**Wheel drive for a robotic lawn mower**

**Who and why**
- A mower brand that sells online. Drives go into new mowers, two each, and also ship singly by parcel as spares that owners fit themselves.
- The product is an electric gear motor with a hexagon shaft; the wheel sits directly on the shaft.

**Performance**
- 24 V supply, 86 W at rated load.
- Wheel speed 24 rpm, both ways.
- Torque: 15 N m for 5 minutes from cold, 22.5 N m for seconds, 6 N m without limit on a slope at 35 °C.
- Wheel load: 300 N radial (weight and traction together) at the hexagon's middle, 110 N axial at the edge of a 200 mm tyre.
- At least 2,000 position counts per wheel turn, for navigation.

**Fit**
- Wheel: hexagon 17 mm across flats, corners 19 mm, from 3.5 to 44 mm in front of the mounting face; 4 mm cross hole at 19.5 mm; M8 end screw entering 15 mm.
- Chassis: pilot 25 × 2 mm; four M5 screws on a 35 mm circle, entering 8 mm.
- Tunnel behind the mounting face: 47 mm bore, 140 mm deep, open along the top for leads.
- Mower plugs: three poles at 4.2 mm, six at 3.81 mm. Leads reach 250 mm.
- Mass up to 1.0 kg.

**Conditions**
- Wet grass and dust: IP53. No owner maintenance.
- No gear whine that stands out at 5 m.
- Lifting the drive by its leads must not damage it.

**Business**
- 20,000 a year.
- Middle-priced: cost matters, but a returned drive costs more than a better part.
- Made by a small precision-drive shop. It can form internal shapes only straight, never twisted.

# The design

**What the wheel asks for**

At 24 rpm, 15 N m is 38 W at the wheel. The supply gives 86 W, so the whole drive may lose 48 W. The overhung wheel is the harder load. The hexagon's middle is 23.75 mm in front of the mounting face, and 110 N at a 100 mm tyre radius adds 11 N m of bending. The output bearings must carry that behind a 25 mm pilot.

**Three planetary stages in a 47 mm tunnel**

A worm turns the motor across the tunnel, and a 47 mm bore leaves too little length for it beside the shaft. A coaxial planetary gear fits the bore and shares the load among three planets.

Two stages for about 166 to 1 would need about 13 each: a ten-tooth sun in a 120-tooth ring. Its 55-tooth planets are 57 modules across but sit only 56.3 modules apart, so three collide. A slower motor on two stages (34 to 1) would need about 0.56 N m instead of 0.13. At the same diameter its stack grows from 24 to over 100 mm, and the 140 mm depth is gone.

Three stages give 4.875 × 5.4 × 6.3 = 165.8, so the motor runs at 4,000 rpm. The body is 42 mm across, which leaves 2.5 mm all round.

**Teeth that match their load**

I assume 70% gear efficiency, or 0.89 a stage. At 15 N m the carriers then pass 15, 2.7 and 0.56 N m, and the motor gives 15 / (165.8 × 0.7) = 0.13 N m. Each planet pin takes 15 / (3 × 0.0079) = 633 N in the last stage, 110 N in the middle and 24 N in the first.

The last planets are therefore case-hardened steel on bronze bushes: 633 N on 5 × 10 mm is about 13 MPa, too much for plastic. The fast planets are acetal, because steel on steel at 4,000 rpm would whine, and the middle ones PA6-GF30; both are moulded. They have one tooth fewer than their room takes, and the profile shift this frees thickens their roots. The loaded stages use ten-tooth suns at 25 degrees.

Helical teeth would quieten the first stage further, but the shop cannot form an inner helix, so all teeth are straight.

Each stage has its own 13 mm ring of 42CrMo4, turned, broached right through and blackened. The rings centre on 39 mm spigots. Four M3 × 60 screws clamp them between flange and motor flange, with 1.2 mm of steel between the last ring's tooth roots and the screw holes. Two 3 mm dowels can take the reaction alone: 22.5 / (2 × 0.017) = 662 N each, or 94 MPa in shear, where soft steel bears about 250.

The first two carriers float and centre on their planets. They are sintered, with toothed sockets for the next sun.

**Carrying the wheel through a 25 mm pilot**

A drawn needle cup starts in the pilot and a 16001 ball bearing behind it, 11.7 mm apart. The needles take (300 × 42 + 11,000) / 11.7 = 2,020 N, the ball bearing (300 × 30.3 + 11,000) / 11.7 = 1,720 N against a static rating of 2,360 N. A ball bearing in the pilot, 15 × 24, would leave 0.5 mm of wall; the 22 mm cup leaves 1.5 mm, and its needles are rated for several times their load.

Inward thrust goes from the shaft's shoulder through the ball bearing and a spacer tube to the last stage's ring. Outward pull goes through a circlip to the flange's rib.

The shaft is 16MnCr5 hexagon bar, hardened for the needles and nickel plated against wet grass. Its 12 mm rear end would run into the 5 mm planet pins, whose inner edges lie 5.4 mm from the axis. Three flutes clear them, and the lobes between drive the output carrier. The 7.2 mm circle inside the flutes alone would see 307 MPa at 22.5 N m.

The flange is turned from 6061-T6. Its 23 cm³ weigh about 61 g; steel would add 117 g and break the 1.0 kg limit.

**A motor that also counts**

Brushes would wear and shed dust, and counting would need a separate encoder. A brushless motor with six magnets and nine slots needs Hall sensors anyway: 3 sensors × 6 poles × 165.8 = 2,985 edges per wheel turn.

The stack is 38 mm across and 24 mm long. At 0.13 N m the force on the air gap is about 8 kPa, modest for such magnets. Twenty turns of 0.53 mm wire on each tooth give about 0.036 N m per ampere, an estimate: 3.6 A rated and 5.4 A at the peak. The rated current is 16 A/mm², a five-minute figure.

Laminations are stamped, end shields die-cast, insulators and cover moulded; 20,000 a year pays for those tools. The shell is turned from steel tube and painted. A keyway and locating posts let stack, shell and shields go together at one angle only, so the screws and the lead exit line up. The Hall board sits on posts of the rear insulator, which is pegged to the stack, so the sensors stay aligned with the windings.

**Heat sets the duty**

At 15 N m, 48 W for 300 s into about 430 J/K warms the body by about 33 K. At 6 N m the loss is about 12 W, and at 0.28 W/K the body settles 43 K above the air. These are estimates. A thermistor on the Hall board lets the mower reduce the current at 90 °C.

**Leads and sealing**

Nine leads leave through one rubber grommet in the shell. Epoxy round their bends and solder joints takes the pull. They run in two soft sleeves, 275 and 280 mm long, to the mower's plugs. The needle cup has a lip seal, the other bearings are sealed on both sides, and silicone closes the rear cover.

**Assembly and service**

The motor is built and closed first, and the motor flange is screwed to it from inside. The bearings, spacer and shaft go into the output flange, then the rings are stacked on the dowels and the gears put in with grease, stage by stage. The motor is lowered into mesh and four tie screws close the drive from the wheel end. All screws have medium thread locker, so a workshop can reopen them. The owner changes the whole drive.

**Check against the brief**

- Speed: met by calculation both ways, 24.1 rpm at 4,000 rpm. That takes about 15 V of back-EMF and 4 V in the hot windings, of 24 V.
- 15, 22.5 and 6 N m, and 86 W: to be tested. A full-torque burst straight after a long slope will be cut short by the temperature limit. The last sun's flanks see an estimated 1,420 MPa at 15 N m, which makes them the wear point, and 1,740 at 22.5 N m. Case-hardened steel endures about 1,500, so their life has to be worked out from the mower's duty.
- Wheel load: met by calculation; the ball bearing has a static margin of 1.4, and the shaft bends at 50 MPa against a fatigue limit of about 500 before notches.
- Counts: met, 2,985 against 2,000. Gear backlash still leaves about 1 degree at the wheel, because the last ring needs room for the output carrier's shift under load.
- Wheel, chassis and plug interfaces: met, with a 17 mm hexagon, 19 mm corners, 4 mm cross hole, 25 × 2 mm pilot, 35 mm screw circle and plugs at 4.2 and 3.81 mm. The M8 thread reaches 17 mm deep for 15, the M5 threads 10 mm for 8.
- Tunnel: met, 42 mm body, 42.8 mm over the grommet, 125 mm deep; the leads use the open top.
- Lead reach: met, over 275 mm for 250.
- Mass: estimated at 0.9 kg, to be weighed.
- IP53: to be tested; the housing's spigot joints have no rings of rubber, and need sealant if they leak.
- No maintenance: to be tested. Blackened rings resist rust less well than plating.
- Noise: to be tested; the straight first stage is the risk.
- Lifting by the leads: to be tested, about 9 N.
- Parcel and fitting by the owner: to be tested; the packing isn't designed yet.
- Volume: the tooling suits 20,000 a year; shop capacity is to be tested.
- Cost: not costed; parts and tools must be priced before release.

There is no brake. The mower can slow the wheel by shorting the phases, which cannot hold it still on a slope. With the phases open, a mower stopped there could roll into someone: the need for a safe stop on a slope is missed. Before release the mower must be made to short them whenever it stops or loses power. It then still creeps at an estimated 1 cm/s. Whether that is safe is a question for the mower brand, still open; if not, the drive needs a holding brake.

Shorting the phases takes a relay in the mower, whose contacts close across the phases when its coil loses power; all nine poles of the drive's plugs are taken. Its contacts must bear the current of a motor shorted at full speed, and they may close only after the bridge is off. The stop button and the lift and tilt sensors must release it too, since switching off the bridge alone opens the phases. The relay's rating, timing and place have to be worked out with the mower brand. The model does not have anything that shorts the phases.

design.py (build123d, millimetres) builds the pieces and their assembly, and ends with product, the parts list, where each made piece names the folder of its shop programs. Part 1 of 2:

FILE: design.py
"""Wheel drive of a robotic mower: brushless motor on a three-stage planetary gearbox, 166 to 1.

Every round piece is built along +Z, which points from the wheel to the motor's rear; +X points to the lead exit.
A station (..._AT) is a distance along that axis from the mounting face.
"""
from bisect import bisect
from math import acos, atan2, cos, degrees, pi, radians, sin, sqrt, tan
from typing import NamedTuple

from build123d import *


BODY_D = 42
ROLL = 7
SHAFT_POSE = -45
EDGE = 0.3
PRESS, LIGHT_PRESS, BEARING_PRESS, CUP_PRESS = 0.02, 0.01, 0.01, 0.03  # interference on a diameter
PIN_PRESS, PINION_PRESS = 0.015, 0.015  # at the tight end of their bands
JOURNAL_FIT, TRACK_FIT = 0.005, -0.01  # k5 under inner rings, h6 under the needles
RACEWAY_R, RACEWAY_PLAY = 0.4, 0.03  # inside the ball bearings

# Output shaft
HEX_AF, HEX_CORNER_D, HEX_CHAMFER = 17, 19, 1.5
TIP_AT, HEX_END_AT = -44, -3.5
CROSS_HOLE_D, CROSS_HOLE_AT = 4, -19.5
WHEEL_THREAD, WHEEL_PITCH = 8, 1.25
WHEEL_SINK_D, WHEEL_SINK_ANGLE, WHEEL_LEAD_D, WHEEL_LEAD_DEPTH = 11.3, 120, 8.5, 3
WHEEL_THREAD_DEPTH, WHEEL_DRILL_D, WHEEL_DRILL_DEPTH = 17, 6.8, 19.5
TRACK_D, SEAT_D = 16, 12  # needle track and ball bearing seat
DRIVE_AT, SHAFT_END_AT, FLUTE_R, LOBE_R, DRIVE_LEAD = 23.4, 31, 4.3, 0.6, 0.4  # three flutes, each round a planet pin, drive the output carrier
SHAFT_GROOVE_D, SHAFT_GROOVE_W = 11.5, 1.1  # DIN 471 for 12
RELIEF = 0.4  # run-outs for the grinding wheel, on a diameter

# Output flange
FLANGE_L = 27
PILOT_D, PILOT_H = 25, 2
MOUNT_PCD, MOUNT_THREAD, MOUNT_SINK_D, MOUNT_ANGLE = 35, 5, 5.4, 45
MOUNT_DEPTH, MOUNT_DRILL_D, MOUNT_DRILL_DEPTH = 10, 4.2, 12.5
TIE_PCD, TIE_BORE_D = 33, 7.8
TIE_BORE_DEPTH, TIE_HOLE_D, TIE_L = 13.3, 3.2, 60
NEEDLE_D, NEEDLE_AT, CUP_LIP_D, CUP_WALL = 22, -1.8, 19.6, 0.5  # the drawn cup's lip and its seal show in the pilot
NEEDLE_W, SEAL_W, LIP_SQUEEZE = 14, 2.1, 0.5  # HK1614-RS
BALL_D, BALL_W, BALL_RACE_D, BALL_AT = 28, 7, 17, 14.7  # 16001
ABUTMENT_D, SHOULDER_D = 19, 25  # the rib that both bearings stop on, set back from the ball bearing's seal
SPACER_BORE, SPACER_PLAY, SPACER_END_PLAY = 26, 0.1, 0.05  # the ring gear holds the outer ring through this tube
SHIM_D, SHIM_T = 15.5, 0.3  # chosen at assembly to take up the end play
SHAFT_CLIP_D, SHAFT_CLIP_T, LUG_R, LUG_D, LUG_EYE_D, LUG_SPAN = 14.4, 1, 7.45, 3.2, 1.7, 5.8
CLIP_AT = BALL_AT + BALL_W
SPIGOT_D, SPIGOT_H, RECESS_DEPTH, SPIGOT_PLAY = 39, 4.1, 4.3, 0.04
OUTPUT_SPIGOT_H, OUTPUT_RECESS_DEPTH = 3.8, 4  # shallower, so that the spacer ends short of the steel planets
DOWEL_D, DOWEL_L, DOWEL_PCD, DOWEL_ANGLE, DOWEL_AT, DOWEL_SLIP_D = 3, 50, 34, 22.5, 23.5, 3.1

# Gear section
RING_L = 13
RING_LEAD_IN = 0.2
INPUT_TEETH_FROM, INPUT_TEETH_TO, INPUT_SPIGOT_H = 9.1, 15.6, 3.1  # the input ring is bored out on both sides of its teeth
MOTOR_FLANGE_AT, MOTOR_FLANGE_L = FLANGE_L + 3 * RING_L, 8
MOTOR_FLANGE_RECESS, MOTOR_FLANGE_BORE = 3.2, 12.5
PLANETS = 3
GAP = 0.1  # end float between neighbours in the gear train
CARRIER_D, CARRIER_T, OUTPUT_CARRIER_D, OUTPUT_CARRIER_T = 24.8, 4.6, 25.4, 7.8
PIN_FLOOR, PIN_VENT, PIN_LEAD_IN = 0.6, 0.6, 0.2  # under a planet pin; its vent, as a share of the pin
THRUST_D, THRUST_BORE, THRUST_T = 25.1, 8.4, 0.3
SUN_SHOULDER, SUN_SEAT_L = 0.45, 4.5
PINION_W, PINION_SEAT_D, PINION_LEAD_IN = 7, 3.5, 0.2
BUSH_D, BUSH_PLAY, PLASTIC_PLAY = 7, 0.03, 0.14  # planets on their pins
GREASE_GROOVE_D = 0.7
GATE_WELL_D, GATE_WELL_FLOOR_D, GATE_WELL_DEPTH = 7, 6.8, 0.6  # keeps a moulded planet's gate scars off the thrust washer
GATES, GATE_PCD, GATE_D, GATE_SCAR_H = 3, 5.4, 0.8, 0.5  # the scars are drawn at their highest
STRAIGHT_TEETH, END_RELIEF = 8, 0.025  # a moulded planet is straight so far; beyond, toward its carrier, teeth and bore are eased for the draw
ROOT_FILLET, RING_FILLET, RING_CLEARANCE = 0.3, 0.2, 0.2  # in modules
BACKLASH = 0.03  # on suns and rings


class Stage(NamedTuple):
    module: float
    pressure: float
    sun: int
    planet: int
    ring: int
    orbit: float
    sun_shift: float
    sun_d: float
    planet_d: float
    ring_bore: float
    width: float
    pin_d: float
    pin_l: float
    planet_backlash: float
    ring_backlash: float = BACKLASH
    ring_clearance: float = RING_CLEARANCE

    @property
    def ratio(self):
        return 1 + self.ring / self.sun

    def shift_sum(self, teeth):
        """The profile shift that brings a pair with this sum or difference of teeth to the orbit."""
        alpha = radians(self.pressure)
        working = acos(self.module * teeth / 2 * cos(alpha) / self.orbit)
        return teeth * (tan(working) - working - tan(alpha) + alpha) / (2 * tan(alpha))

    @property
    def planet_shift(self):
        return self.shift_sum(self.sun + self.planet) - self.sun_shift

    @property
    def ring_shift(self):
        return self.planet_shift + self.shift_sum(self.ring - self.planet)


# The plastic planets have one tooth fewer than their room takes, and the shift that this frees thickens their roots.
STAGE_1 = Stage(0.4, 20, 16, 22, 62, orbit=7.8, sun_shift=0.3, sun_d=7.4, planet_d=9.8, ring_bore=24.1, width=7, pin_d=4, pin_l=11, planet_backlash=0.05)
STAGE_2 = Stage(0.6, 25, 10, 16, 44, orbit=8.15, sun_shift=0.25, sun_d=7.45, planet_d=11.2, ring_bore=25.45, width=10, pin_d=4, pin_l=14, planet_backlash=0.06)
# The last ring has more room at its flanks and roots, since the wheel's load tilts the output carrier toward it.
STAGE_3 = Stage(0.5, 25, 10, 21, 53, orbit=7.9, sun_shift=0.5, sun_d=6.35, planet_d=11.3, ring_bore=25.6, width=10, pin_d=5, pin_l=17, planet_backlash=0.03,
                ring_backlash=0.09, ring_clearance=0.3)

PLANET_3_AT = DRIVE_AT + OUTPUT_CARRIER_T + GAP
CARRIER_2_AT = PLANET_3_AT + STAGE_3.width + THRUST_T + 2 * GAP
PLANET_2_AT = CARRIER_2_AT + CARRIER_T + GAP
CARRIER_1_AT = PLANET_2_AT + STAGE_2.width + THRUST_T + 2 * GAP
PLANET_1_AT = CARRIER_1_AT + CARRIER_T + GAP
PINION_AT = 62

# Motor housing
MOTOR_D, MOTOR_AT, MOTOR_END_AT = 41, MOTOR_FLANGE_AT + MOTOR_FLANGE_L, 125
MOTOR_PILOT_D, MOTOR_PILOT_H = 22, 2
MOTOR_PCD, MOTOR_ANGLE, MOTOR_SCREW_L, MOTOR_SCREW_AT, MOTOR_SCREW_HOLE_D, MOTOR_SCREW_BORE_D = 28, 45, 8, 71, 3.4, 6.2
COVER_AT, SEALANT_T = 122.5, 0.5  # the cover's bosses seat on the shield, and a bead fills the gap at its rim
SHELL_AT, SHELL_END_AT = MOTOR_AT + 0.2, COVER_AT - SEALANT_T
SHIELD_D, FRONT_SHIELD_T, REAR_SHIELD_AT, REAR_SHIELD_T = 39, 5, 116.5, 3.5
STATOR_STOP_D = 37.2
KEY_W, KEY_R, KEY_PLAY = 3, 19.4, 0.05  # a keyway in line with the grommet's notch clocks the stack
LOCATOR_D, LOCATOR_ANGLE, LOCATOR_REACH, LOCATOR_HOLE_D, LOCATOR_SINK_D = 2, 100, 2.8, 2.1, 2.7  # a post on each insulator clocks its end shield
THROUGH_PCD, THROUGH_ANGLE, THROUGH_L, THROUGH_HOLE_D = 34.8, 60, 45, 2.3  # three M2 screws
BEARING_D, BEARING_W, BEARING_RACE_D, JOURNAL_D = 16, 5, 8.5, 5  # 625
FRONT_BEARING_AT, REAR_BEARING_AT, LIP_D = 73.5, 115.5, 12.5
WAVE_ROOM, WAVE_T, WAVE_SQUEEZE = 0.9, 0.2, 0.1
HUB_D, HUB_END_AT = 20, 123.2
CAST_DRAFT, POCKET_DEPTH, POCKET_R, POCKET_W, POCKET_ARC = 3, 2.5, 12.7, 4.6, 36
COVER_WALL, COVER_EDGE_R, COVER_LIP_H = 1.5, 1, 1.8
COVER_SCREW_R, COVER_SCREW_L, COVER_SEAT_T, COVER_BOSS_D, COVER_WELL_D = 14.7, 5, 2, 8, 5.6
MOULD_DRAFT = 1

# Stator
SLOTS, LAMINATIONS, LAMINATION_T = 9, 48, 0.5
STACK_AT, STACK_L = 84, LAMINATIONS * LAMINATION_T
STATOR_D, STATOR_BORE, GLUE_PLAY = 38, 20.7, 0.06
TOOTH_W, SHOE_R, YOKE_R, SLOT_MOUTH = 3.6, 11.3, 15.4, 1.8
TOOTH_ANGLE = 180 / SLOTS
PEG_R, PEG_ANGLE, PEG_D, PEG_L = 17.1, 100, 1.5, 2
INSULATOR_D, INSULATOR_T, INSULATOR_WALL, INSULATOR_H, CHEEK_W, CHEEK_H = 36.8, 1, 0.85, 3.8, 5.4, 3.4
LINER_T = 0.2
COIL_BUILD = (1.4, 2.75)  # beside the tooth, at the shoe and at the yoke; 1.5 stays free between two coils for the winding needle
COIL_END = 2.6
WIRE_D = 0.57

# Rotor
POLES, ROTOR_SHAFT_D, CORE_D, ROTOR_L = 6, 7.5, 15, 27
COLLAR_D, COLLAR_L = 9, 4.5  # the core stops on it
RIB_W, RIB_H = 1.5, 0.8  # between the magnets
MAGNET_D, MAGNET_ARC = 19.64, 48
SLEEVE_D, SLEEVE_T = 20, 0.15

# Hall board
BOARD_AT, BOARD_T, BOARD_D, BOARD_BORE, BOARD_NOTCH_D = 113.6, 1, 37.8, 8.6, 2.8
POST_R, POST_D, POST_PEG_D, POST_HOLE_D, POST_HEAD_D, POST_HEAD_H = 17.1, 2.2, 1.4, 1.5, 2.2, 0.6
HALL_R, COIL_PAD_R = 8.3, 14.2
PHASE_STARTS, STAR_ENDS = {"U": 8, "V": 6, "W": 7}, (3, 4, 5)  # teeth whose coils begin and end a phase: 300, 60 and 180 electrical degrees
HALL_ANGLES = {"HALL_A": 240, "HALL_B": 160, "HALL_C": 80}  # 0, 120 and 240 electrical degrees, each 60 past its phase
THERMISTOR_R, THERMISTOR_ANGLE = 14, 160  # over the star point, facing the end turns
LEAD_PAD_X = 11.3

# Lead exit
EXIT_AT = 119.5
PHASE_LEAD_D, HALL_LEAD_D, PHASE_PITCH, HALL_PITCH, LEAD_ROW_W = 1.6, 1.3, 2.1, 1.75, 14.8
NOTCH_W, GROMMET_LIP, GROMMET_INNER_R, GROMMET_OUTER_R = 19, 1.2, 18.2, 21.4
LEAD_GRIP, WALL_GRIP, GROMMET_SQUEEZE = 0.2, 0.15, 0.45  # on a lead, on each side of the wall, at each end
SHIELD_NOTCH_X, SHIELD_NOTCH_W = 10.45, 21.6
POTTING_CAP = 1.2
LEAD_BEND_R = EXIT_AT - BOARD_AT - BOARD_T


class Lead(NamedTuple):
    net: str
    colour: str
    pole: int  # of its plug, from 0
    d: float
    y: float  # in the row


PHASE_LEADS = [Lead(net, "black", "UVW".index(net), PHASE_LEAD_D, k * PHASE_PITCH - LEAD_ROW_W / 2) for k, net in enumerate("WUV")]
HALL_COLOURS = {"+5V": "#d2603a", "GND": "black", "HALL_A": "#c9b43c", "HALL_B": "#1f8a6d", "HALL_C": "#27689a", "NTC": "#4a342c"}
HALL_LEADS = [Lead(net, colour, k, HALL_LEAD_D, LEAD_ROW_W / 2 - (len(HALL_COLOURS) - 1 - k) * HALL_PITCH) for k, (net, colour) in enumerate(HALL_COLOURS.items())]
LEADS = PHASE_LEADS + HALL_LEADS

# Plugs and labels
GREEN_POLES, GREEN_PITCH, GREEN_W, GREEN_H, GREEN_L, GREEN_NOSE = 6, 3.81, 23.7, 11, 9.5, 6.5
BLACK_POLES, BLACK_PITCH, BLACK_W, BLACK_H, BLACK_L, BLACK_NOSE = 3, 4.2, 15.5, 11, 19, 6
ENTRY_DEPTH = 4
LABEL_T = 0.1
FLANGE_LABEL, GEAR_LABEL, MOTOR_LABEL = (3.5, 11.5, -50, 17), (35.5, 27, -40, 5), (95.5, 16.5, -40, 29)  # station, length, from and to angle

UP = (Align.CENTER, Align.CENTER, Align.MIN)
DOWN = (Align.CENTER, Align.CENTER, Align.MAX)


def polar(r, angle):
    return r * cos(radians(angle)), r * sin(radians(angle))


def turned(points):
    """Revolves a half section of (diameter, z) points about Z."""
    with BuildPart() as part:
        with BuildSketch(Plane.XZ):
            Polygon(*[(d / 2, z) for d, z in points], align=None)
        revolve(axis=Axis.Z)
    return part.part


def ring_section(bore, outside, width, inner_edge=0.0, outer_edge=0.0):
    """Half section of a plain ring with chamfered edges."""
    i, o = inner_edge, outer_edge
    inside = [(bore + 2 * i, width), (bore, width - i), (bore, i), (bore + 2 * i, 0)] if i else [(bore, width), (bore, 0)]
    return inside + ([(outside - 2 * o, 0), (outside, o), (outside, width - o), (outside - 2 * o, width)] if o else [(outside, 0), (outside, width)])


def drill_point(d):
    return d / 2 / tan(radians(59))


def blind_hole(d, depth):
    """A drilled hole from z = 0 up, with the drill's point."""
    return turned([(0, 0), (d, 0), (d, depth), (0, depth + drill_point(d))])


def pin_hole_depth(d, reach):
    """The full diameter's depth at which a pin that goes in so far seats on the drill's cone."""
    return reach - drill_point(d / 5)


def flank(s, teeth, shift, thinning, root, tip, inner=False):
    """One flank from root to tip, as runs of (radius, degrees from the tooth's middle): a line has two points, a fillet three.
    inner: the tooth is a ring's space, so the fillet lies at its tip."""
    alpha, pitch = radians(s.pressure), s.module * teeth / 2
    base = pitch * cos(alpha)
    half = (s.module * (pi / 2 + 2 * shift * tan(alpha)) - thinning) / (2 * pitch) + tan(alpha) - alpha

    def unwound(roll, beyond=0.0, r=base):
        return Vector(r, roll + beyond).rotate(Axis.Z, degrees(half - roll / base))

    def involute(start, end):
        return [unwound(start + (end - start) * (k / 5) ** 0.75) for k in range(6)]

    def rounding(centre, start, end):
        return [start, centre + (start + end - centre * 2).normalized() * (start - centre).length, end]

    tip_roll, fillet_r = sqrt(tip ** 2 - base ** 2), s.module * (RING_FILLET if inner else ROOT_FILLET)
    if inner:
        roll = sqrt((tip - fillet_r) ** 2 - base ** 2) + fillet_r
        centre = unwound(roll, -fillet_r)
        runs = [involute(sqrt(root ** 2 - base ** 2), roll), rounding(centre, unwound(roll), centre.normalized() * tip)]
    else:
        foot = min(sqrt((root + fillet_r) ** 2 - fillet_r ** 2), base)  # below the base circle the flank is radial
        roll = sqrt((root + fillet_r) ** 2 - foot ** 2) - fillet_r if foot == base else 0
        centre, start = unwound(roll, fillet_r, foot), unwound(roll, 0, foot)
        runs = [rounding(centre, centre.normalized() * root, start), *[[start, unwound(0)]] * (foot < base), involute(roll, tip_roll)]
    return [[(p.length, degrees(atan2(p.Y, p.X))) for p in run] for run in runs]


def toothed(teeth, side):
    """The face inside a row of teeth, the first of them on +X."""
    (root, foot), (tip, land), step = side[0][0], side[-1][-1], 360 / teeth
    with BuildSketch() as face:
        with BuildLine():
            for middle in (k * step for k in range(teeth)):
                for points in ([polar(r, middle + way * a) for r, a in run] for way in (-1, 1) for run in side):
                    {2: Line, 3: ThreePointArc}.get(len(points), Spline)(*points)
                ThreePointArc(polar(tip, middle - land), polar(tip, middle), polar(tip, middle + land))
                ThreePointArc(polar(root, middle + foot), polar(root, middle + step / 2), polar(root, middle + step - foot))
        make_face()
    return face.sketch


def root_d(s, teeth, shift):
    return s.module * (teeth - 2.5 + 2 * shift)


def sun_flank(s, tip_d, thinning=BACKLASH):
    return flank(s, s.sun, s.sun_shift, thinning, root_d(s, s.sun, s.sun_shift) / 2, tip_d / 2)


def planet_flank(s, tip_d, relief=0.0):
    return flank(s, s.planet, s.planet_shift, s.planet_backlash + 2 * relief, root_d(s, s.planet, s.planet_shift) / 2 - relief, tip_d / 2 - relief)


def ring_flank(s):
    """It starts just inside the bore."""
    return flank(s, s.ring, s.ring_shift, -s.ring_backlash, s.ring_bore / 2 - 0.05, s.orbit + s.planet_d / 2 + s.ring_clearance * s.module, inner=True)


# ---------------------------------------------------------------- output

def output_shaft_section():
    c, groove_end, track, seat = HEX_CHAMFER, CLIP_AT + SHIM_T + SHAFT_CLIP_T, TRACK_D + TRACK_FIT, SEAT_D + JOURNAL_FIT
    return [(HEX_CORNER_D - 2 * c, TIP_AT), (HEX_CORNER_D, TIP_AT + c), (HEX_CORNER_D, HEX_END_AT - c), (HEX_CORNER_D - 2 * c, HEX_END_AT),
            (TRACK_D - RELIEF, HEX_END_AT), (TRACK_D - RELIEF, HEX_END_AT + SHAFT_GROOVE_W), (track, HEX_END_AT + SHAFT_GROOVE_W),
            (track, BALL_AT - 0.6), (TRACK_D - 0.6, BALL_AT),
            (SEAT_D - RELIEF, BALL_AT), (SEAT_D - RELIEF, BALL_AT + SHAFT_GROOVE_W), (seat, BALL_AT + SHAFT_GROOVE_W),
            (seat, groove_end - SHAFT_GROOVE_W), (SHAFT_GROOVE_D, groove_end - SHAFT_GROOVE_W), (SHAFT_GROOVE_D, groove_end), (seat, groove_end),
            (seat, SHAFT_END_AT - DRIVE_LEAD), (seat - 2 * DRIVE_LEAD, SHAFT_END_AT)]


def drive_lobes(tight=0.0, corner=LOBE_R):
    """The bearing seat's circle less three flutes; the lobes between them carry the torque on nearly radial flanks."""
    with BuildSketch() as lobes:
        Circle((SEAT_D + JOURNAL_FIT - tight) / 2)
        with PolarLocations(STAGE_3.orbit, PLANETS):
            Circle(FLUTE_R + tight / 2, mode=Mode.SUBTRACT)
        fillet([v for v in lobes.vertices() if Vector(v).length > SEAT_D / 2 - GAP], corner)
    return lobes.sketch


def make_output_shaft():
    sink = (WHEEL_SINK_D - WHEEL_LEAD_D) / 2 / tan(radians(WHEEL_SINK_ANGLE / 2))
    with BuildPart() as shaft:
        add(turned([(0, TIP_AT), *output_shaft_section(), (0, SHAFT_END_AT)]))
        with BuildSketch(Plane.XY.offset(TIP_AT)):
            Circle(HEX_CORNER_D)
            RegularPolygon(HEX_AF / 2, 6, major_radius=False, mode=Mode.SUBTRACT)
        extrude(amount=HEX_END_AT - TIP_AT, mode=Mode.SUBTRACT)
        with BuildSketch(Plane.XY.offset(DRIVE_AT)):
            Circle(SEAT_D)
            add(drive_lobes(), mode=Mode.SUBTRACT)
        extrude(amount=SHAFT_END_AT - DRIVE_AT, mode=Mode.SUBTRACT)
        with Locations((0, 0, SHAFT_END_AT)), PolarLocations(STAGE_3.orbit, PLANETS):
            Cone(FLUTE_R - DRIVE_LEAD, FLUTE_R + DRIVE_LEAD, 2 * DRIVE_LEAD, align=DOWN, mode=Mode.SUBTRACT)
        with Locations((0, 0, TIP_AT)):  # the wheel screw's M8 thread
            add(turned([(0, 0), (WHEEL_SINK_D, 0), (WHEEL_LEAD_D, sink), (WHEEL_LEAD_D, WHEEL_LEAD_DEPTH), (WHEEL_THREAD, WHEEL_LEAD_DEPTH + 0.15),
                        (WHEEL_THREAD, WHEEL_THREAD_DEPTH), (0, WHEEL_THREAD_DEPTH)]), mode=Mode.SUBTRACT)
            add(blind_hole(WHEEL_DRILL_D, WHEEL_DRILL_DEPTH), mode=Mode.SUBTRACT)
        with Locations((0, 0, CROSS_HOLE_AT)):
            Cylinder(CROSS_HOLE_D / 2, 2 * HEX_AF, rotation=(0, 90, 0), mode=Mode.SUBTRACT)
    return shaft.part


def output_flange_outside():
    spigot, end = SPIGOT_D - SPIGOT_PLAY, FLANGE_L + OUTPUT_SPIGOT_H
    return [(PILOT_D - 2 * EDGE, -PILOT_H), (PILOT_D, EDGE - PILOT_H), (PILOT_D, 0), (BODY_D - 0.4, 0), (BODY_D, 0.2),
            (BODY_D, FLANGE_L - 0.2), (BODY_D - 0.4, FLANGE_L), (spigot, FLANGE_L), (spigot, end - EDGE), (spigot - 2 * EDGE, end)]


def output_flange_inside():
    end, room, ball, cup = FLANGE_L + OUTPUT_SPIGOT_H, BALL_D + SPACER_PLAY, BALL_D - BEARING_PRESS, NEEDLE_D - CUP_PRESS
    return [(room + 0.4, end), (room, end - 0.2), (room, CLIP_AT), (ball, CLIP_AT - EDGE), (ball, BALL_AT), (SHOULDER_D, BALL_AT), (SHOULDER_D, BALL_AT - EDGE),
            (ABUTMENT_D, BALL_AT - EDGE), (ABUTMENT_D, NEEDLE_AT + NEEDLE_W), (cup, NEEDLE_AT + NEEDLE_W), (cup, EDGE - PILOT_H), (NEEDLE_D + 2 * EDGE, -PILOT_H)]


def make_output_flange():
    with BuildPart() as flange:
        add(turned(output_flange_outside() + output_flange_inside()))
        with PolarLocations(TIE_PCD / 2, 4):
            Cylinder(TIE_BORE_D / 2, TIE_BORE_DEPTH, align=UP, mode=Mode.SUBTRACT)
            Cylinder(TIE_HOLE_D / 2, FLANGE_L + OUTPUT_SPIGOT_H, align=UP, mode=Mode.SUBTRACT)
        with PolarLocations(MOUNT_PCD / 2, 4, MOUNT_ANGLE):  # M5 for the chassis
            add(blind_hole(MOUNT_DRILL_D, MOUNT_DRILL_DEPTH), mode=Mode.SUBTRACT)
            Cylinder(MOUNT_THREAD / 2, MOUNT_DEPTH, align=UP, mode=Mode.SUBTRACT)
            Cone(MOUNT_SINK_D / 2, 0, MOUNT_SINK_D / 2, align=UP, mode=Mode.SUBTRACT)
        with Locations((0, 0, FLANGE_L + OUTPUT_SPIGOT_H)), PolarLocations(DOWEL_PCD / 2, 2, DOWEL_ANGLE):
            add(blind_hole(DOWEL_D - LIGHT_PRESS, pin_hole_depth(DOWEL_D, FLANGE_L + OUTPUT_SPIGOT_H - DOWEL_AT)), rotation=(180, 0, 0), mode=Mode.SUBTRACT)
    return flange.part


def make_shaft_seal():
    """The needle bearing's seal, held behind the cup's lip and flush with it; its own lip is drawn free, a little into the shaft."""
    lip, skin, rear = TRACK_D - LIP_SQUEEZE, NEEDLE_D - 2 * CUP_WALL, CUP_WALL + SEAL_W
    return turned([(lip, 0.4), (lip + 1, 0), (CUP_LIP_D, 0), (CUP_LIP_D, CUP_WALL), (skin, CUP_WALL), (skin, rear), (skin - 2, rear), (skin - 2, 1.2), (lip + 1.6, 1.2)])


def make_needle_bearing():
    bore, skin, rear = TRACK_D + PRESS, NEEDLE_D - 2 * CUP_WALL, CUP_WALL + SEAL_W
    return turned([(CUP_LIP_D, 0), (NEEDLE_D - 1, 0), (NEEDLE_D, 0.4), (NEEDLE_D, NEEDLE_W - 0.6), (NEEDLE_D - 1.2, NEEDLE_W), (bore + 2 * EDGE, NEEDLE_W),
                   (bore, NEEDLE_W - EDGE), (bore, rear + EDGE), (bore + 2 * EDGE, rear), (skin, rear), (skin, CUP_WALL), (CUP_LIP_D, CUP_WALL)])


def make_inner_ring(bore, race, width):
    with BuildPart() as ring:
        add(turned(ring_section(bore, race, width, inner_edge=0.2)))
        with Locations((0, 0, width / 2)):
            Torus(race / 2 + RACEWAY_PLAY, RACEWAY_R + RACEWAY_PLAY, mode=Mode.SUBTRACT)
    return ring.part


def make_outer_ring(race, outside, width):
    with BuildPart() as ring:
        add(turned(ring_section(race + 2 * RACEWAY_PLAY, outside, width, outer_edge=EDGE)))
        with Locations((0, 0, width / 2)):
            Torus(race / 2 + RACEWAY_PLAY, RACEWAY_R)
    return ring.part


def bearing_spacer_section():
    return ring_section(SPACER_BORE, BALL_D, FLANGE_L + OUTPUT_RECESS_DEPTH - CLIP_AT - SPACER_END_PLAY, outer_edge=0.2)


def make_bearing_spacer():
    return turned(bearing_spacer_section())


def make_shaft_circlip():
    """A tapered open ring with two lugs."""
    with BuildPart() as clip:
        with BuildSketch():
            with Locations((-0.4, 0)):
                Circle(SHAFT_CLIP_D / 2)
            with Locations(*[polar(LUG_R, way * degrees(LUG_SPAN / 2 / LUG_R)) for way in (1, -1)]):
                Circle(LUG_D / 2)
                Circle(LUG_EYE_D / 2, mode=Mode.SUBTRACT)
            Circle(SHAFT_GROOVE_D / 2, mode=Mode.SUBTRACT)
            Rectangle(SHAFT_GROOVE_D, 2.4, align=(Align.MIN, Align.CENTER), mode=Mode.SUBTRACT)
        extrude(amount=SHAFT_CLIP_T)
    return clip.part


# ---------------------------------------------------------------- gear train

def ring_end(s):
    return RING_L + (INPUT_SPIGOT_H if s is STAGE_1 else SPIGOT_H)


def ring_recess(s):
    return OUTPUT_RECESS_DEPTH if s is STAGE_3 else RECESS_DEPTH


def ring_gear_outside(s):
    spigot, end = SPIGOT_D - SPIGOT_PLAY, ring_end(s)
    return [(BODY_D - 0.4, 0), (BODY_D, 0.2), (BODY_D, RING_L - 0.2), (BODY_D - 0.4, RING_L), (spigot, RING_L), (spigot, end - EDGE), (spigot - 2 * EDGE, end)]


def ring_gear_inside(s):
    end, recess, c, bore = ring_end(s), ring_recess(s), RING_LEAD_IN, STAGE_3.ring_bore if s is STAGE_1 else s.ring_bore
    band = [(bore, INPUT_TEETH_TO), (s.ring_bore, INPUT_TEETH_TO), (s.ring_bore, INPUT_TEETH_FROM), (bore, INPUT_TEETH_FROM)] if s is STAGE_1 else []
    return [(bore + 2 * c, end), (bore, end - c), *band, (bore, recess + c), (bore + 2 * c, recess),
            (SPIGOT_D, recess), (SPIGOT_D, 0.2), (SPIGOT_D + 0.4, 0)]


def ring_gear(s):
    with BuildPart() as ring:
        add(turned(ring_gear_outside(s) + ring_gear_inside(s)))
        with BuildSketch():
            add(toothed(s.ring, ring_flank(s)))
            with PolarLocations(TIE_PCD / 2, 4):
                Circle(TIE_HOLE_D / 2)
            with PolarLocations(DOWEL_PCD / 2, 2, DOWEL_ANGLE):
                Circle(DOWEL_SLIP_D / 2)
        extrude(amount=ring_end(s), mode=Mode.SUBTRACT)
    return ring.part


def make_ring_gear():
    return ring_gear(STAGE_3)


def make_second_ring_gear():
    return ring_gear(STAGE_2)


def make_input_ring_gear():
    return ring_gear(STAGE_1)


def sun_seat_d(s):
    return s.sun_d - 2 * SUN_SHOULDER


def carrier_section(s):
    """s: the stage whose sun it holds. The socket's lead-in and the rim's chamfers end in a flat, for the punches."""
    mouth = sun_seat_d(s) + 0.1
    return [(0, EDGE), (mouth - 2 * EDGE, EDGE), (mouth, 0), (CARRIER_D - 0.9, 0), (CARRIER_D - 0.4, 0.2), (CARRIER_D, 0.2), (CARRIER_D, CARRIER_T - 0.2),
            (CARRIER_D - 0.4, CARRIER_T - 0.2), (CARRIER_D - 0.9, CARRIER_T), (0, CARRIER_T)]


def drive_socket():
    return drive_lobes(PRESS, LOBE_R - GAP)


def sun_socket(s):
    return toothed(s.sun, sun_flank(s, sun_seat_d(s) - PRESS, BACKLASH + PRESS))


def output_carrier_section():
    return ring_section(2 * (STAGE_3.orbit - FLUTE_R) - 0.2, OUTPUT_CARRIER_D, OUTPUT_CARRIER_T, DRIVE_LEAD, EDGE)


def pin_seat_depth(s, thickness):
    return pin_hole_depth(s.pin_d, thickness - PIN_FLOOR)


def carrier(s, section, socket):
    """Each pin is pressed home onto the vented floor of its hole; the thrust washer shuts it in at its other end."""
    thickness, bore = max(z for _, z in section), s.pin_d - PIN_PRESS
    with BuildPart() as plate:
        add(turned(section))
        with BuildSketch():
            add(socket)
            with PolarLocations(s.orbit, PLANETS):
                Circle(PIN_VENT * s.pin_d / 2)
        extrude(amount=thickness, mode=Mode.SUBTRACT)
        with Locations((0, 0, thickness)), PolarLocations(s.orbit, PLANETS):
            add(blind_hole(bore, pin_seat_depth(s, thickness)), rotation=(180, 0, 0), mode=Mode.SUBTRACT)
            Cone(bore / 2 - PIN_LEAD_IN, bore / 2 + PIN_LEAD_IN, 2 * PIN_LEAD_IN, align=DOWN, mode=Mode.SUBTRACT)
    return plate.part


def make_output_carrier():
    return carrier(STAGE_3, output_carrier_section(), drive_socket())


def make_second_carrier():
    return carrier(STAGE_2, carrier_section(STAGE_3), sun_socket(STAGE_3))


def make_first_carrier():
    return carrier(STAGE_1, carrier_section(STAGE_2), sun_socket(STAGE_2))


def sun_section(s):
    """The shoulder is at z = 0; behind it the teeth are turned down and sit in the carrier."""
    front, rear, seat = -s.width - THRUST_T - GAP, SUN_SEAT_L, sun_seat_d(s)
    return [(s.sun_d - 2 * EDGE, front), (s.sun_d, front + EDGE), (s.sun_d, 0), (seat, 0), (seat, rear - EDGE), (seat - 2 * EDGE, rear)]


def gear(section, teeth, side):
    """Cuts teeth along a whole turned blank."""
    start, end = min(z for _, z in section), max(z for _, z in section)
    with BuildPart() as wheel:
        add(turned(section))
        with BuildSketch(Plane.XY.offset(start - 1)):
            add(toothed(teeth, side))
        extrude(amount=end - start + 2, mode=Mode.INTERSECT)
    return wheel.part


def sun(s):
    section = sun_section(s)
    return gear([(0, section[0][1]), *section, (0, section[-1][1])], s.sun, sun_flank(s, s.sun_d + 0.04))


def make_third_sun():
    return sun(STAGE_3)


def make_second_sun():
    return sun(STAGE_2)


def pinion_section():
    return ring_section(PINION_SEAT_D - PINION_PRESS, STAGE_1.sun_d, PINION_W, PINION_LEAD_IN, EDGE)


def make_motor_pinion():
    return gear(pinion_section(), STAGE_1.sun, sun_flank(STAGE_1, STAGE_1.sun_d + 0.04))


def steel_planet_section():
    return ring_section(BUSH_D, STAGE_3.planet_d, STAGE_3.width, 0.2, EDGE)


def make_steel_planet():
    return gear(steel_planet_section(), STAGE_3.planet, planet_flank(STAGE_3, STAGE_3.planet_d + 0.04))


def make_planet_bush():
    """As long as its planet, and pressed in until both stand on the anvil."""
    return turned(ring_section(STAGE_3.pin_d + BUSH_PLAY, BUSH_D + PRESS, STAGE_3.width, 0.15, 0.2))


def planet_bore(s, relief=0.0):
    """With three grease grooves."""
    r = (s.pin_d + PLASTIC_PLAY) / 2
    with BuildSketch() as bore:
        Circle(r + relief)
        with PolarLocations(r - 0.1, 3, 60):
            Circle(GREASE_GROOVE_D / 2 + relief)
    return bore.sketch


def plastic_planet(s):
    r, eased = (s.pin_d + PLASTIC_PLAY) / 2, max(s.width - STRAIGHT_TEETH, 0)
    levels = [(0, END_RELIEF)] * (eased > 0) + [(eased, 0), (s.width, 0)]
    with BuildPart() as planet:
        for z, relief in levels:
            with BuildSketch(Plane.XY.offset(z)):
                add(toothed(s.planet, planet_flank(s, s.planet_d, relief)))
        loft(ruled=True)
        for z, relief in levels:
            with BuildSketch(Plane.XY.offset(z)):
                add(planet_bore(s, relief))
        loft(ruled=True, mode=Mode.SUBTRACT)
        Cone(r + 0.2, r - 0.1, EDGE, align=UP, mode=Mode.SUBTRACT)
        with Locations((0, 0, s.width)):
            Cone(GATE_WELL_FLOOR_D / 2, GATE_WELL_D / 2, GATE_WELL_DEPTH, align=DOWN, mode=Mode.SUBTRACT)
        with Locations((0, 0, s.width - GATE_WELL_DEPTH)), PolarLocations(GATE_PCD / 2, GATES):
            Cylinder(GATE_D / 2, GATE_SCAR_H, align=UP)
    return planet.part


def make_second_planet():
    return plastic_planet(STAGE_2)


def make_first_planet():
    return plastic_planet(STAGE_1)


def make_thrust_washer():
    return turned(ring_section(THRUST_BORE, THRUST_D, THRUST_T))


def motor_flange_outside():
    return [(BODY_D - 0.4, 0), (BODY_D, 0.2), (BODY_D, MOTOR_FLANGE_L - EDGE), (BODY_D - 2 * EDGE, MOTOR_FLANGE_L)]


def motor_flange_inside():
    floor, bore, recess = MOTOR_FLANGE_L - MOTOR_PILOT_H - 0.2, MOTOR_FLANGE_BORE, MOTOR_FLANGE_RECESS
    return [(MOTOR_PILOT_D + 2 * EDGE, MOTOR_FLANGE_L), (MOTOR_PILOT_D, MOTOR_FLANGE_L - EDGE), (MOTOR_PILOT_D, floor), (bore, floor),
            (bore, recess + EDGE), (bore + 2 * EDGE, recess), (SPIGOT_D, recess), (SPIGOT_D, 0.2), (SPIGOT_D + 0.4, 0)]


def make_motor_flange():
    with BuildPart() as flange:
        add(turned(motor_flange_outside() + motor_flange_inside()))
        with PolarLocations(TIE_PCD / 2, 4):  # M3
            Cylinder(3 / 2, MOTOR_FLANGE_L, align=UP, mode=Mode.SUBTRACT)
        with PolarLocations(DOWEL_PCD / 2, 2, DOWEL_ANGLE):
            Cylinder(DOWEL_SLIP_D / 2, MOTOR_FLANGE_L, align=UP, mode=Mode.SUBTRACT)
        with PolarLocations(MOTOR_PCD / 2, 4, MOTOR_ANGLE):
            Cylinder(MOTOR_SCREW_HOLE_D / 2, MOTOR_FLANGE_L, align=UP, mode=Mode.SUBTRACT)
            Cylinder(MOTOR_SCREW_BORE_D / 2, MOTOR_SCREW_AT - MOTOR_FLANGE_AT, align=UP, mode=Mode.SUBTRACT)
    return flange.part


# ---------------------------------------------------------------- motor housing

def motor_shell_outside():
    end = SHELL_END_AT - SHELL_AT
    return [(MOTOR_D - 0.4, 0), (MOTOR_D, 0.2), (MOTOR_D, end - 0.1), (MOTOR_D - 0.2, end)]


def motor_shell_inside():
    end, rear, stop, front = (at - SHELL_AT for at in (SHELL_END_AT, REAR_SHIELD_AT, STACK_AT, MOTOR_AT + FRONT_SHIELD_T))
    return [(SHIELD_D + 0.5, end), (SHIELD_D, end - 0.25), (SHIELD_D, rear), (STATOR_D + GLUE_PLAY, rear), (STATOR_D + GLUE_PLAY, stop),
            (STATOR_STOP_D, stop), (STATOR_STOP_D, front), (SHIELD_D, front), (SHIELD_D, 0.25), (SHIELD_D + 0.5, 0)]


def make_motor_shell():
    with BuildPart() as shell:
        add(turned(motor_shell_outside() + motor_shell_inside()))
        Box(KEY_R, KEY_W, SHELL_END_AT - SHELL_AT, align=(Align.MIN, Align.CENTER, Align.MIN), mode=Mode.SUBTRACT)
        with Locations((0, 0, REAR_SHIELD_AT - SHELL_AT)):
            Box(MOTOR_D, NOTCH_W, MOTOR_D, align=(Align.MIN, Align.CENTER, Align.MIN), mode=Mode.SUBTRACT)
    return shell.part


def shield_pockets():
    """Cored pockets between the screw bosses, for an even wall."""
    with BuildPart() as pockets:
        with BuildSketch(Plane.XY.offset(FRONT_SHIELD_T + 1)):
            for middle in range(0, 360, 90):
                with BuildLine():
                    path = CenterArc((0, 0), POCKET_R, middle - POCKET_ARC / 2, POCKET_ARC)
                SlotArc(path, POCKET_W)
        extrude(amount=-POCKET_DEPTH - 1, taper=2 * CAST_DRAFT)
        fillet(pockets.edges().group_by(Axis.Z)[0], 0.8)
    return pockets.part


def locator_hole():
    """Takes an insulator's post, which enters at z = 0."""
    with BuildPart() as hole:
        add(blind_hole(LOCATOR_HOLE_D, REAR_SHIELD_T))
        Cone(LOCATOR_SINK_D / 2, 0, LOCATOR_SINK_D / 2, align=UP)
    return hole.part


def front_shield_outside():
    pilot, rim = MOTOR_PILOT_D - SPIGOT_PLAY, SHIELD_D - SPIGOT_PLAY
    return [(pilot - 2 * EDGE, -MOTOR_PILOT_H), (pilot, EDGE - MOTOR_PILOT_H), (pilot, 0), (rim - 0.4, 0), (rim, 0.2), (rim, FRONT_SHIELD_T - 0.2), (rim - 0.4, FRONT_SHIELD_T)]


def front_shield_inside():
    seat = FRONT_BEARING_AT - MOTOR_AT
    return [(BEARING_D + 2 * EDGE, FRONT_SHIELD_T), (BEARING_D - BEARING_PRESS, FRONT_SHIELD_T - EDGE), (BEARING_D - BEARING_PRESS, seat), (LIP_D, seat), (LIP_D, -MOTOR_PILOT_H)]


def make_front_shield():
    with BuildPart() as shield:
        add(turned(front_shield_outside() + front_shield_inside()))
        add(shield_pockets(), mode=Mode.SUBTRACT)
        with PolarLocations(MOTOR_PCD / 2, 4, MOTOR_ANGLE):  # M3
            Cylinder(3 / 2, FRONT_SHIELD_T, align=UP, mode=Mode.SUBTRACT)
        with PolarLocations(THROUGH_PCD / 2, 3, THROUGH_ANGLE):  # M2
            Cylinder(2 / 2, FRONT_SHIELD_T, align=UP, mode=Mode.SUBTRACT)
        with Locations((*polar(POST_R, -LOCATOR_ANGLE), FRONT_SHIELD_T)):
            add(locator_hole(), rotation=(180, 0, 0), mode=Mode.SUBTRACT)
    return shield.part


def rear_shield_face():
    """The machined side: spring seat, bearing seat, nose and rim."""
    nose, rim = REAR_BEARING_AT - REAR_SHIELD_AT, SHIELD_D - SPIGOT_PLAY
    seat = nose + BEARING_W + WAVE_ROOM
    return [(0, seat + 0.4), (LIP_D - 2.4, seat + 0.4), (LIP_D - 1.6, seat), (BEARING_D + 0.01, seat), (BEARING_D + 0.01, nose + EDGE), (BEARING_D + 2 * EDGE, nose), (HUB_D - 1, nose), (HUB_D - 1, 0),
            (rim - 0.4, 0), (rim, 0.2), (rim, REAR_SHIELD_T)]


def rear_shield_back():
    """The side that stays as cast: the bearing's closed hub."""
    top = HUB_END_AT - REAR_SHIELD_AT
    return [(HUB_D + 0.7, REAR_SHIELD_T), (HUB_D - 0.1, REAR_SHIELD_T + 0.4), (HUB_D - 0.5, top - 0.5), (HUB_D - 1.5, top), (0, top)]


def shield_notch():
    """The way for the leads and the room for the grommet."""
    with BuildPart() as notch:
        with BuildSketch(Plane.XY.offset(REAR_SHIELD_T)):
            with Locations((SHIELD_NOTCH_X, 0)):
                RectangleRounded(SHIELD_D, SHIELD_NOTCH_W, 1.5, align=(Align.MIN, Align.CENTER))
        extrude(amount=-REAR_SHIELD_T - 2, taper=-CAST_DRAFT)
    return notch.part


def make_rear_shield():
    with BuildPart() as shield:
        add(turned(rear_shield_face() + rear_shield_back()))
        add(shield_notch(), mode=Mode.SUBTRACT)
        with PolarLocations(THROUGH_PCD / 2, 3, THROUGH_ANGLE):
            Cylinder(THROUGH_HOLE_D / 2, REAR_SHIELD_T, align=UP, mode=Mode.SUBTRACT)
        with PolarLocations(COVER_SCREW_R, 2, 90):  # M2.5
            Cylinder(2.5 / 2, REAR_SHIELD_T, align=UP, mode=Mode.SUBTRACT)
        with Locations(polar(POST_R, LOCATOR_ANGLE)):
            add(locator_hole(), mode=Mode.SUBTRACT)
    return shield.part


def make_rear_cover():
    """z = 0 is the rim's face, which lies on the sealant and the grommet."""
    height, foot, lip = MOTOR_END_AT - COVER_AT, REAR_SHIELD_AT + REAR_SHIELD_T - COVER_AT, SHIELD_D / 2 - 0.1
    with BuildPart() as cover:
        with BuildSketch():
            Circle(MOTOR_D / 2)
        extrude(amount=height, taper=MOULD_DRAFT)
        fillet(cover.edges().sort_by(Axis.Z)[-1], COVER_EDGE_R)
        with BuildSketch():
            Circle(lip - COVER_WALL + 0.3)
        extrude(amount=height - COVER_WALL, taper=5, mode=Mode.SUBTRACT)
        for middle in (120, 240):  # centring lips, clear of the screw heads and the grommet
            with BuildSketch():
                with BuildLine():
                    path = CenterArc((0, 0), lip - 0.55, middle - 49, 98)
                SlotArc(path, 1.1)
            extrude(amount=-COVER_LIP_H, taper=2)
        with BuildSketch(Plane.XY.offset(height - COVER_WALL)):
            with PolarLocations(COVER_SCREW_R, 2, 90):
                Circle(COVER_BOSS_D / 2)
        extrude(amount=foot - height + COVER_WALL, taper=MOULD_DRAFT)
        with BuildSketch(Plane.XY.offset(height)):
            with PolarLocations(COVER_SCREW_R, 2, 90):
                Circle(COVER_WELL_D / 2)
        extrude(amount=foot + COVER_SEAT_T - height, taper=MOULD_DRAFT, mode=Mode.SUBTRACT)
        with PolarLocations(COVER_SCREW_R, 2, 90):
            Cylinder(2.9 / 2, 4 * height, mode=Mode.SUBTRACT)
    return cover.part


def grommet_outline():
    """An H section that grips the shell's wall on both sides of the notch."""
    with BuildSketch() as outline:
        Circle(GROMMET_OUTER_R)
        Circle(GROMMET_INNER_R, mode=Mode.SUBTRACT)
        Rectangle(MOTOR_D, NOTCH_W + 2 * GROMMET_LIP, align=(Align.MIN, Align.CENTER), mode=Mode.INTERSECT)
        with BuildSketch(mode=Mode.SUBTRACT):
            Circle(MOTOR_D / 2 - WALL_GRIP)
            Circle(SHIELD_D / 2 + WALL_GRIP, mode=Mode.SUBTRACT)
            Rectangle(2 * MOTOR_D, NOTCH_W + 2 * WALL_GRIP, mode=Mode.SUBTRACT)
    return outline.sketch


def grommet_holes():
    with BuildPart() as holes:
        with BuildSketch(Plane.YZ):
            for wire in LEADS:
                with Locations((wire.y, EXIT_AT - REAR_SHIELD_AT)):
                    Circle((wire.d - LEAD_GRIP) / 2)
        extrude(amount=MOTOR_D)
    return holes.part


def make_grommet():
    """Drawn as moulded; the cover squeezes it down onto the notch's floor, z = 0."""
    with BuildPart() as grommet:
        with BuildSketch(Plane.XY.offset(-GROMMET_SQUEEZE)):
            add(grommet_outline())
        extrude(amount=COVER_AT - REAR_SHIELD_AT + 2 * GROMMET_SQUEEZE)
        add(grommet_holes(), mode=Mode.SUBTRACT)
    return grommet.part


def make_lead_potting():
    """Strain relief: epoxy fills the shield's notch from the board to the grommet, round the solder joints and the leads' bend. z = 0 is the shield's face."""
    board, level, turn = BOARD_AT + BOARD_T - REAR_SHIELD_AT, EXIT_AT - REAR_SHIELD_AT, LEAD_PAD_X + LEAD_BEND_R
    with BuildPart() as potting:
        add(shield_notch())
        extrude(potting.faces().filter_by(Plane.XY).sort_by(Axis.Z)[-1], amount=POTTING_CAP, dir=(0, 0, 1))
        with Locations((0, 0, board)):
            Cylinder(GROMMET_INNER_R, MOTOR_D, align=UP, mode=Mode.INTERSECT)
        with Locations((POST_R, 0, board)):
            Cylinder(POST_HEAD_D / 2 + GAP, POST_HEAD_H, align=UP, mode=Mode.SUBTRACT)
        for wire in LEADS:
            with BuildLine() as run:
                bend = TangentArc((LEAD_PAD_X, wire.y, board), (turn, wire.y, level), tangent=(0, 0, 1))
                Line(bend @ 1, (MOTOR_D / 2, wire.y, level))
            with BuildSketch(Plane.XY.offset(board)):
                with Locations((LEAD_PAD_X, wire.y)):
                    Circle(wire.d / 2)
            sweep(path=run.line, mode=Mode.SUBTRACT)
    return potting.part


def make_cover_sealant():
    """A bead on the shell's end, from one side of the grommet round to the other."""
    with BuildPart() as bead:
        add(turned(ring_section(SHIELD_D, MOTOR_D, SEALANT_T)))
        Box(MOTOR_D, NOTCH_W + 2 * WALL_GRIP, SEALANT_T, align=(Align.MIN, Align.CENTER, Align.MIN), mode=Mode.SUBTRACT)
    return bead.part


# ---------------------------------------------------------------- stator

def slot_outline(inset=0.0):
    """The winding room of the slot on +X, between the teeth on either side."""
    def beside(r, across):
        return r * cos(radians(TOOTH_ANGLE)) + across * sin(radians(TOOTH_ANGLE)), r * sin(radians(TOOTH_ANGLE)) - across * cos(radians(TOOTH_ANGLE))
    shoe, yoke, side = SHOE_R + inset, YOKE_R - inset, TOOTH_W / 2 + inset
    upper = [beside(shoe, side), beside(yoke, side)]
    return [(shoe / cos(radians(TOOTH_ANGLE)), 0), *upper, (yoke / cos(radians(TOOTH_ANGLE)), 0), *[(x, -y) for x, y in upper[::-1]]]


def slot_mouth():
    with BuildSketch() as mouth:
        Rectangle(SHOE_R + 2, SLOT_MOUTH, align=(Align.MIN, Align.CENTER))
    return mouth.sketch


def screw_notches(d):
    with BuildSketch() as notches:
        with PolarLocations(THROUGH_PCD / 2 + 2, 3, THROUGH_ANGLE):
            SlotCenterToCenter(4, d)
    return notches.sketch


def peg_places():
    return [polar(PEG_R, way * PEG_ANGLE) for way in (1, -1)]

def make_lamination():
    with BuildPart() as sheet:
        with BuildSketch():
            Circle(STATOR_D / 2)
            Rectangle(KEY_R - KEY_PLAY, KEY_W - 2 * KEY_PLAY, align=(Align.MIN, Align.CENTER))
            Circle(STATOR_BORE / 2, mode=Mode.SUBTRACT)
            with PolarLocations(0, SLOTS):
                Polygon(*slot_outline()[::-1], align=None, mode=Mode.SUBTRACT)
                add(slot_mouth(), mode=Mode.SUBTRACT)
            add(screw_notches(THROUGH_HOLE_D), mode=Mode.SUBTRACT)
            with Locations(*peg_places()):
                Circle((PEG_D + 0.1) / 2, mode=Mode.SUBTRACT)
        extrude(amount=LAMINATION_T)
    return sheet.part


def make_slot_liner():
    with BuildPart() as liner:
        with BuildSketch():
            Polygon(*slot_outline()[::-1], align=None)
            Polygon(*slot_outline(LINER_T)[::-1], align=None, mode=Mode.SUBTRACT)
            add(slot_mouth(), mode=Mode.SUBTRACT)
        extrude(amount=STACK_L + 2 * INSULATOR_T)
    return liner.part


def end_insulator(to_shield):
    """z = 0 lies on the stack; the coils are wound over its arms, between the cheeks and the wall."""
    tip = to_shield + LOCATOR_REACH
    with BuildPart() as insulator:
        with BuildSketch():
            Circle(INSULATOR_D / 2)
            RegularPolygon(YOKE_R, SLOTS, major_radius=False, mode=Mode.SUBTRACT)
            add(screw_notches(THROUGH_HOLE_D), mode=Mode.SUBTRACT)
            with PolarLocations(SHOE_R, SLOTS, TOOTH_ANGLE):
                Rectangle(YOKE_R - SHOE_R + 0.1, TOOTH_W, align=(Align.MIN, Align.CENTER))
                Rectangle(INSULATOR_WALL, CHEEK_W, align=(Align.MAX, Align.CENTER))
        extrude(amount=INSULATOR_T)
        with BuildSketch(Plane.XY.offset(INSULATOR_T)):
            RegularPolygon(YOKE_R + INSULATOR_WALL, SLOTS, major_radius=False)
        extrude(amount=INSULATOR_H - INSULATOR_T, taper=0.5)
        with BuildSketch(Plane.XY.offset(INSULATOR_T)):
            RegularPolygon(YOKE_R, SLOTS, major_radius=False)
        extrude(amount=INSULATOR_H - INSULATOR_T, taper=-0.5, mode=Mode.SUBTRACT)
        with BuildSketch(Plane.XY.offset(INSULATOR_T)):
            with PolarLocations(SHOE_R, SLOTS, TOOTH_ANGLE):
                Rectangle(INSULATOR_WALL, CHEEK_W, align=(Align.MAX, Align.CENTER))
        extrude(amount=CHEEK_H - INSULATOR_T, taper=0.5)
        with Locations(*peg_places()):
            Cone(PEG_D / 2 - 0.05, PEG_D / 2, PEG_L, align=DOWN)
        with Locations(polar(POST_R, LOCATOR_ANGLE)):
            add(turned([(0, INSULATOR_T), (POST_D, INSULATOR_T), (LOCATOR_D, to_shield), (LOCATOR_D - 0.05, tip - 0.5), (LOCATOR_D - 0.6, tip), (0, tip)]))
    return insulator.part


def make_front_insulator():
    return end_insulator(STACK_AT - MOTOR_AT - FRONT_SHIELD_T)


def rear_insulator(staked):
    """It has three more posts for the board, whose pegs are staked over it."""
    seat = BOARD_AT - STACK_AT - STACK_L
    spare = POST_HEAD_H * (POST_HEAD_D / POST_PEG_D) ** 2
    with BuildPart() as insulator:
        add(end_insulator(REAR_SHIELD_AT - STACK_AT - STACK_L))
        with Locations((0, 0, INSULATOR_T)), PolarLocations(POST_R, 3):
            Cone(POST_D / 2, POST_D / 2 - 0.05, seat - INSULATOR_T, align=UP)
        with Locations((0, 0, seat)), PolarLocations(POST_R, 3):
            Cylinder(POST_PEG_D / 2, BOARD_T + (0 if staked else spare), align=UP)
        if staked:
            with Locations((0, 0, seat + BOARD_T)), PolarLocations(POST_R, 3):
                Cylinder(POST_HEAD_D / 2, POST_HEAD_H, align=UP)
    return insulator.part


def make_rear_insulator():
    return rear_insulator(True)


def make_coil():
    # z = 0 is the middle of the stack; twenty turns round the tooth on +X as one solid
    window_w, window_l = TOOTH_W + 2 * LINER_T, STACK_L + 2 * INSULATOR_T
    with BuildPart() as coil:
        for r, build in zip((SHOE_R + LINER_T, YOKE_R - LINER_T), COIL_BUILD):
            with BuildSketch(Plane.YZ.offset(r)):
                RectangleRounded(window_w + 2 * build, window_l + 2 * COIL_END, COIL_END)
        loft()
        Box(STATOR_D, window_w, window_l, align=(Align.MIN, Align.CENTER, Align.CENTER), mode=Mode.SUBTRACT)
    return coil.part


def coil_pad(tooth):
    return polar(COIL_PAD_R, TOOTH_ANGLE * (2 * tooth + 1))


def make_hall_board():
    """The parts' side, +Z, faces the rotor."""
    with BuildPart() as board:
        with BuildSketch():
            Circle(BOARD_D / 2)
            Circle(BOARD_BORE / 2, mode=Mode.SUBTRACT)
            add(screw_notches(BOARD_NOTCH_D), mode=Mode.SUBTRACT)
            with PolarLocations(POST_R + 2, 1, -LOCATOR_ANGLE):
                SlotCenterToCenter(4, POST_D + 0.2, mode=Mode.SUBTRACT)
            with PolarLocations(POST_R, 3):
                Circle(POST_HOLE_D / 2, mode=Mode.SUBTRACT)
        extrude(amount=BOARD_T)
    return board.part


# ---------------------------------------------------------------- rotor

def rotor_shaft_section():
    front, rear, end = FRONT_BEARING_AT + BEARING_W - PINION_AT, REAR_BEARING_AT - PINION_AT, REAR_BEARING_AT + BEARING_W - PINION_AT
    journal, core, shoulder = JOURNAL_D + JOURNAL_FIT, STACK_AT - PINION_AT, ROTOR_SHAFT_D - EDGE
    return [(PINION_SEAT_D - 2 * EDGE, 0), (PINION_SEAT_D, EDGE), (PINION_SEAT_D, PINION_W), (JOURNAL_D - 0.4, PINION_W), (journal, PINION_W + 0.4), (journal, front),
            (shoulder, front), (COLLAR_D, core - COLLAR_L), (COLLAR_D, core), (ROTOR_SHAFT_D, core),
            (ROTOR_SHAFT_D, rear - 0.5), (shoulder, rear), (journal, rear), (journal, end - EDGE), (JOURNAL_D - 2 * EDGE, end)]


def make_rotor_shaft():
    section = rotor_shaft_section()
    return turned([(0, 0), *section, (0, section[-1][1])])


def core_outline():
    with BuildSketch() as outline:
        Circle(CORE_D / 2)
        with PolarLocations(CORE_D / 2, POLES, 180 / POLES):
            RectangleRounded(2 * RIB_H, RIB_W, EDGE)
    return outline.sketch


def make_rotor_core():
    with BuildPart() as core:
        with BuildSketch():
            add(core_outline())
            Circle((ROTOR_SHAFT_D - PRESS) / 2, mode=Mode.SUBTRACT)
        extrude(amount=ROTOR_L)
        chamfer(core.edges().filter_by(GeomType.CIRCLE).filter_by(lambda e: e.is_closed), EDGE)
    return core.part


def make_magnet():
    with BuildPart() as magnet:
        with BuildSketch(Plane.XZ.rotated((0, 0, -MAGNET_ARC / 2))):
            with Locations(((CORE_D + GLUE_PLAY) / 2, 0)):
                Rectangle((MAGNET_D - CORE_D - GLUE_PLAY) / 2, ROTOR_L, align=(Align.MIN, Align.MIN))
        revolve(axis=Axis.Z, revolution_arc=MAGNET_ARC)
    return magnet.part


def make_magnet_sleeve():
    return turned(ring_section(SLEEVE_D - 2 * SLEEVE_T, SLEEVE_D, ROTOR_L))


def make_wave_washer():
    # three waves, 1.5 high when free and drawn only a little higher than their room
    rise = (WAVE_ROOM + WAVE_SQUEEZE - WAVE_T) / 2
    rims = [Spline(*[(*polar(d / 2, a), rise * (1 + cos(radians(3 * a)))) for a in range(0, 360, 10)], periodic=True).edge() for d in (LIP_D, BEARING_D - 0.3)]
    with BuildPart() as washer:
        add(Solid.extrude(Face.make_surface_from_curves(*rims), (0, 0, WAVE_T)))
    return washer.part


# ---------------------------------------------------------------- standard parts, plugs, labels

def make_cap_screw(d, length, head_d, key):
    with BuildPart() as screw:
        add(turned([(0, -length), (0.76 * d, -length), (d, 0.12 * d - length), (d, 0), (head_d, 0), (head_d, 0.9 * d), (head_d - 0.2 * d, d), (0, d)]))
        with BuildSketch(Plane.XY.offset(d)):
            RegularPolygon(key / 2, 6, major_radius=False)
        extrude(amount=-0.55 * d, mode=Mode.SUBTRACT)
    return screw.part


def make_motor_screw():
    with BuildPart() as screw:
        add(turned([(0, -MOTOR_SCREW_L), (2.3, -MOTOR_SCREW_L), (3, 0.35 - MOTOR_SCREW_L), (3, 0), (5.7, 0), (5.7, 0.25), (5.2, 0.65), (3.9, 1.25), (2.4, 1.65), (0, 1.65)]))
        with BuildSketch(Plane.XY.offset(1.65)):
            RegularPolygon(2 / 2, 6, major_radius=False)
        extrude(amount=-1.05, mode=Mode.SUBTRACT)
    return screw.part


def make_cover_screw():
    with BuildPart() as screw:
        add(turned([(0, -COVER_SCREW_L), (1.9, -COVER_SCREW_L), (2.5, 0.3 - COVER_SCREW_L), (2.5, 0), (5, 0), (5, 0.95), (4.2, 1.7), (2.9, 2.1), (0, 2.1)]))
        with BuildSketch(Plane.XY.offset(2.1)):
            Rectangle(2.8, 0.6)
            Rectangle(0.6, 2.8)
        extrude(amount=-1.25, mode=Mode.SUBTRACT)
    return screw.part


def make_pin(d, length):
    c = d / 10
    return turned([(0, 0), (d - 2 * c, 0), (d, c), (d, length - c), (d - 2 * c, length), (0, length)])
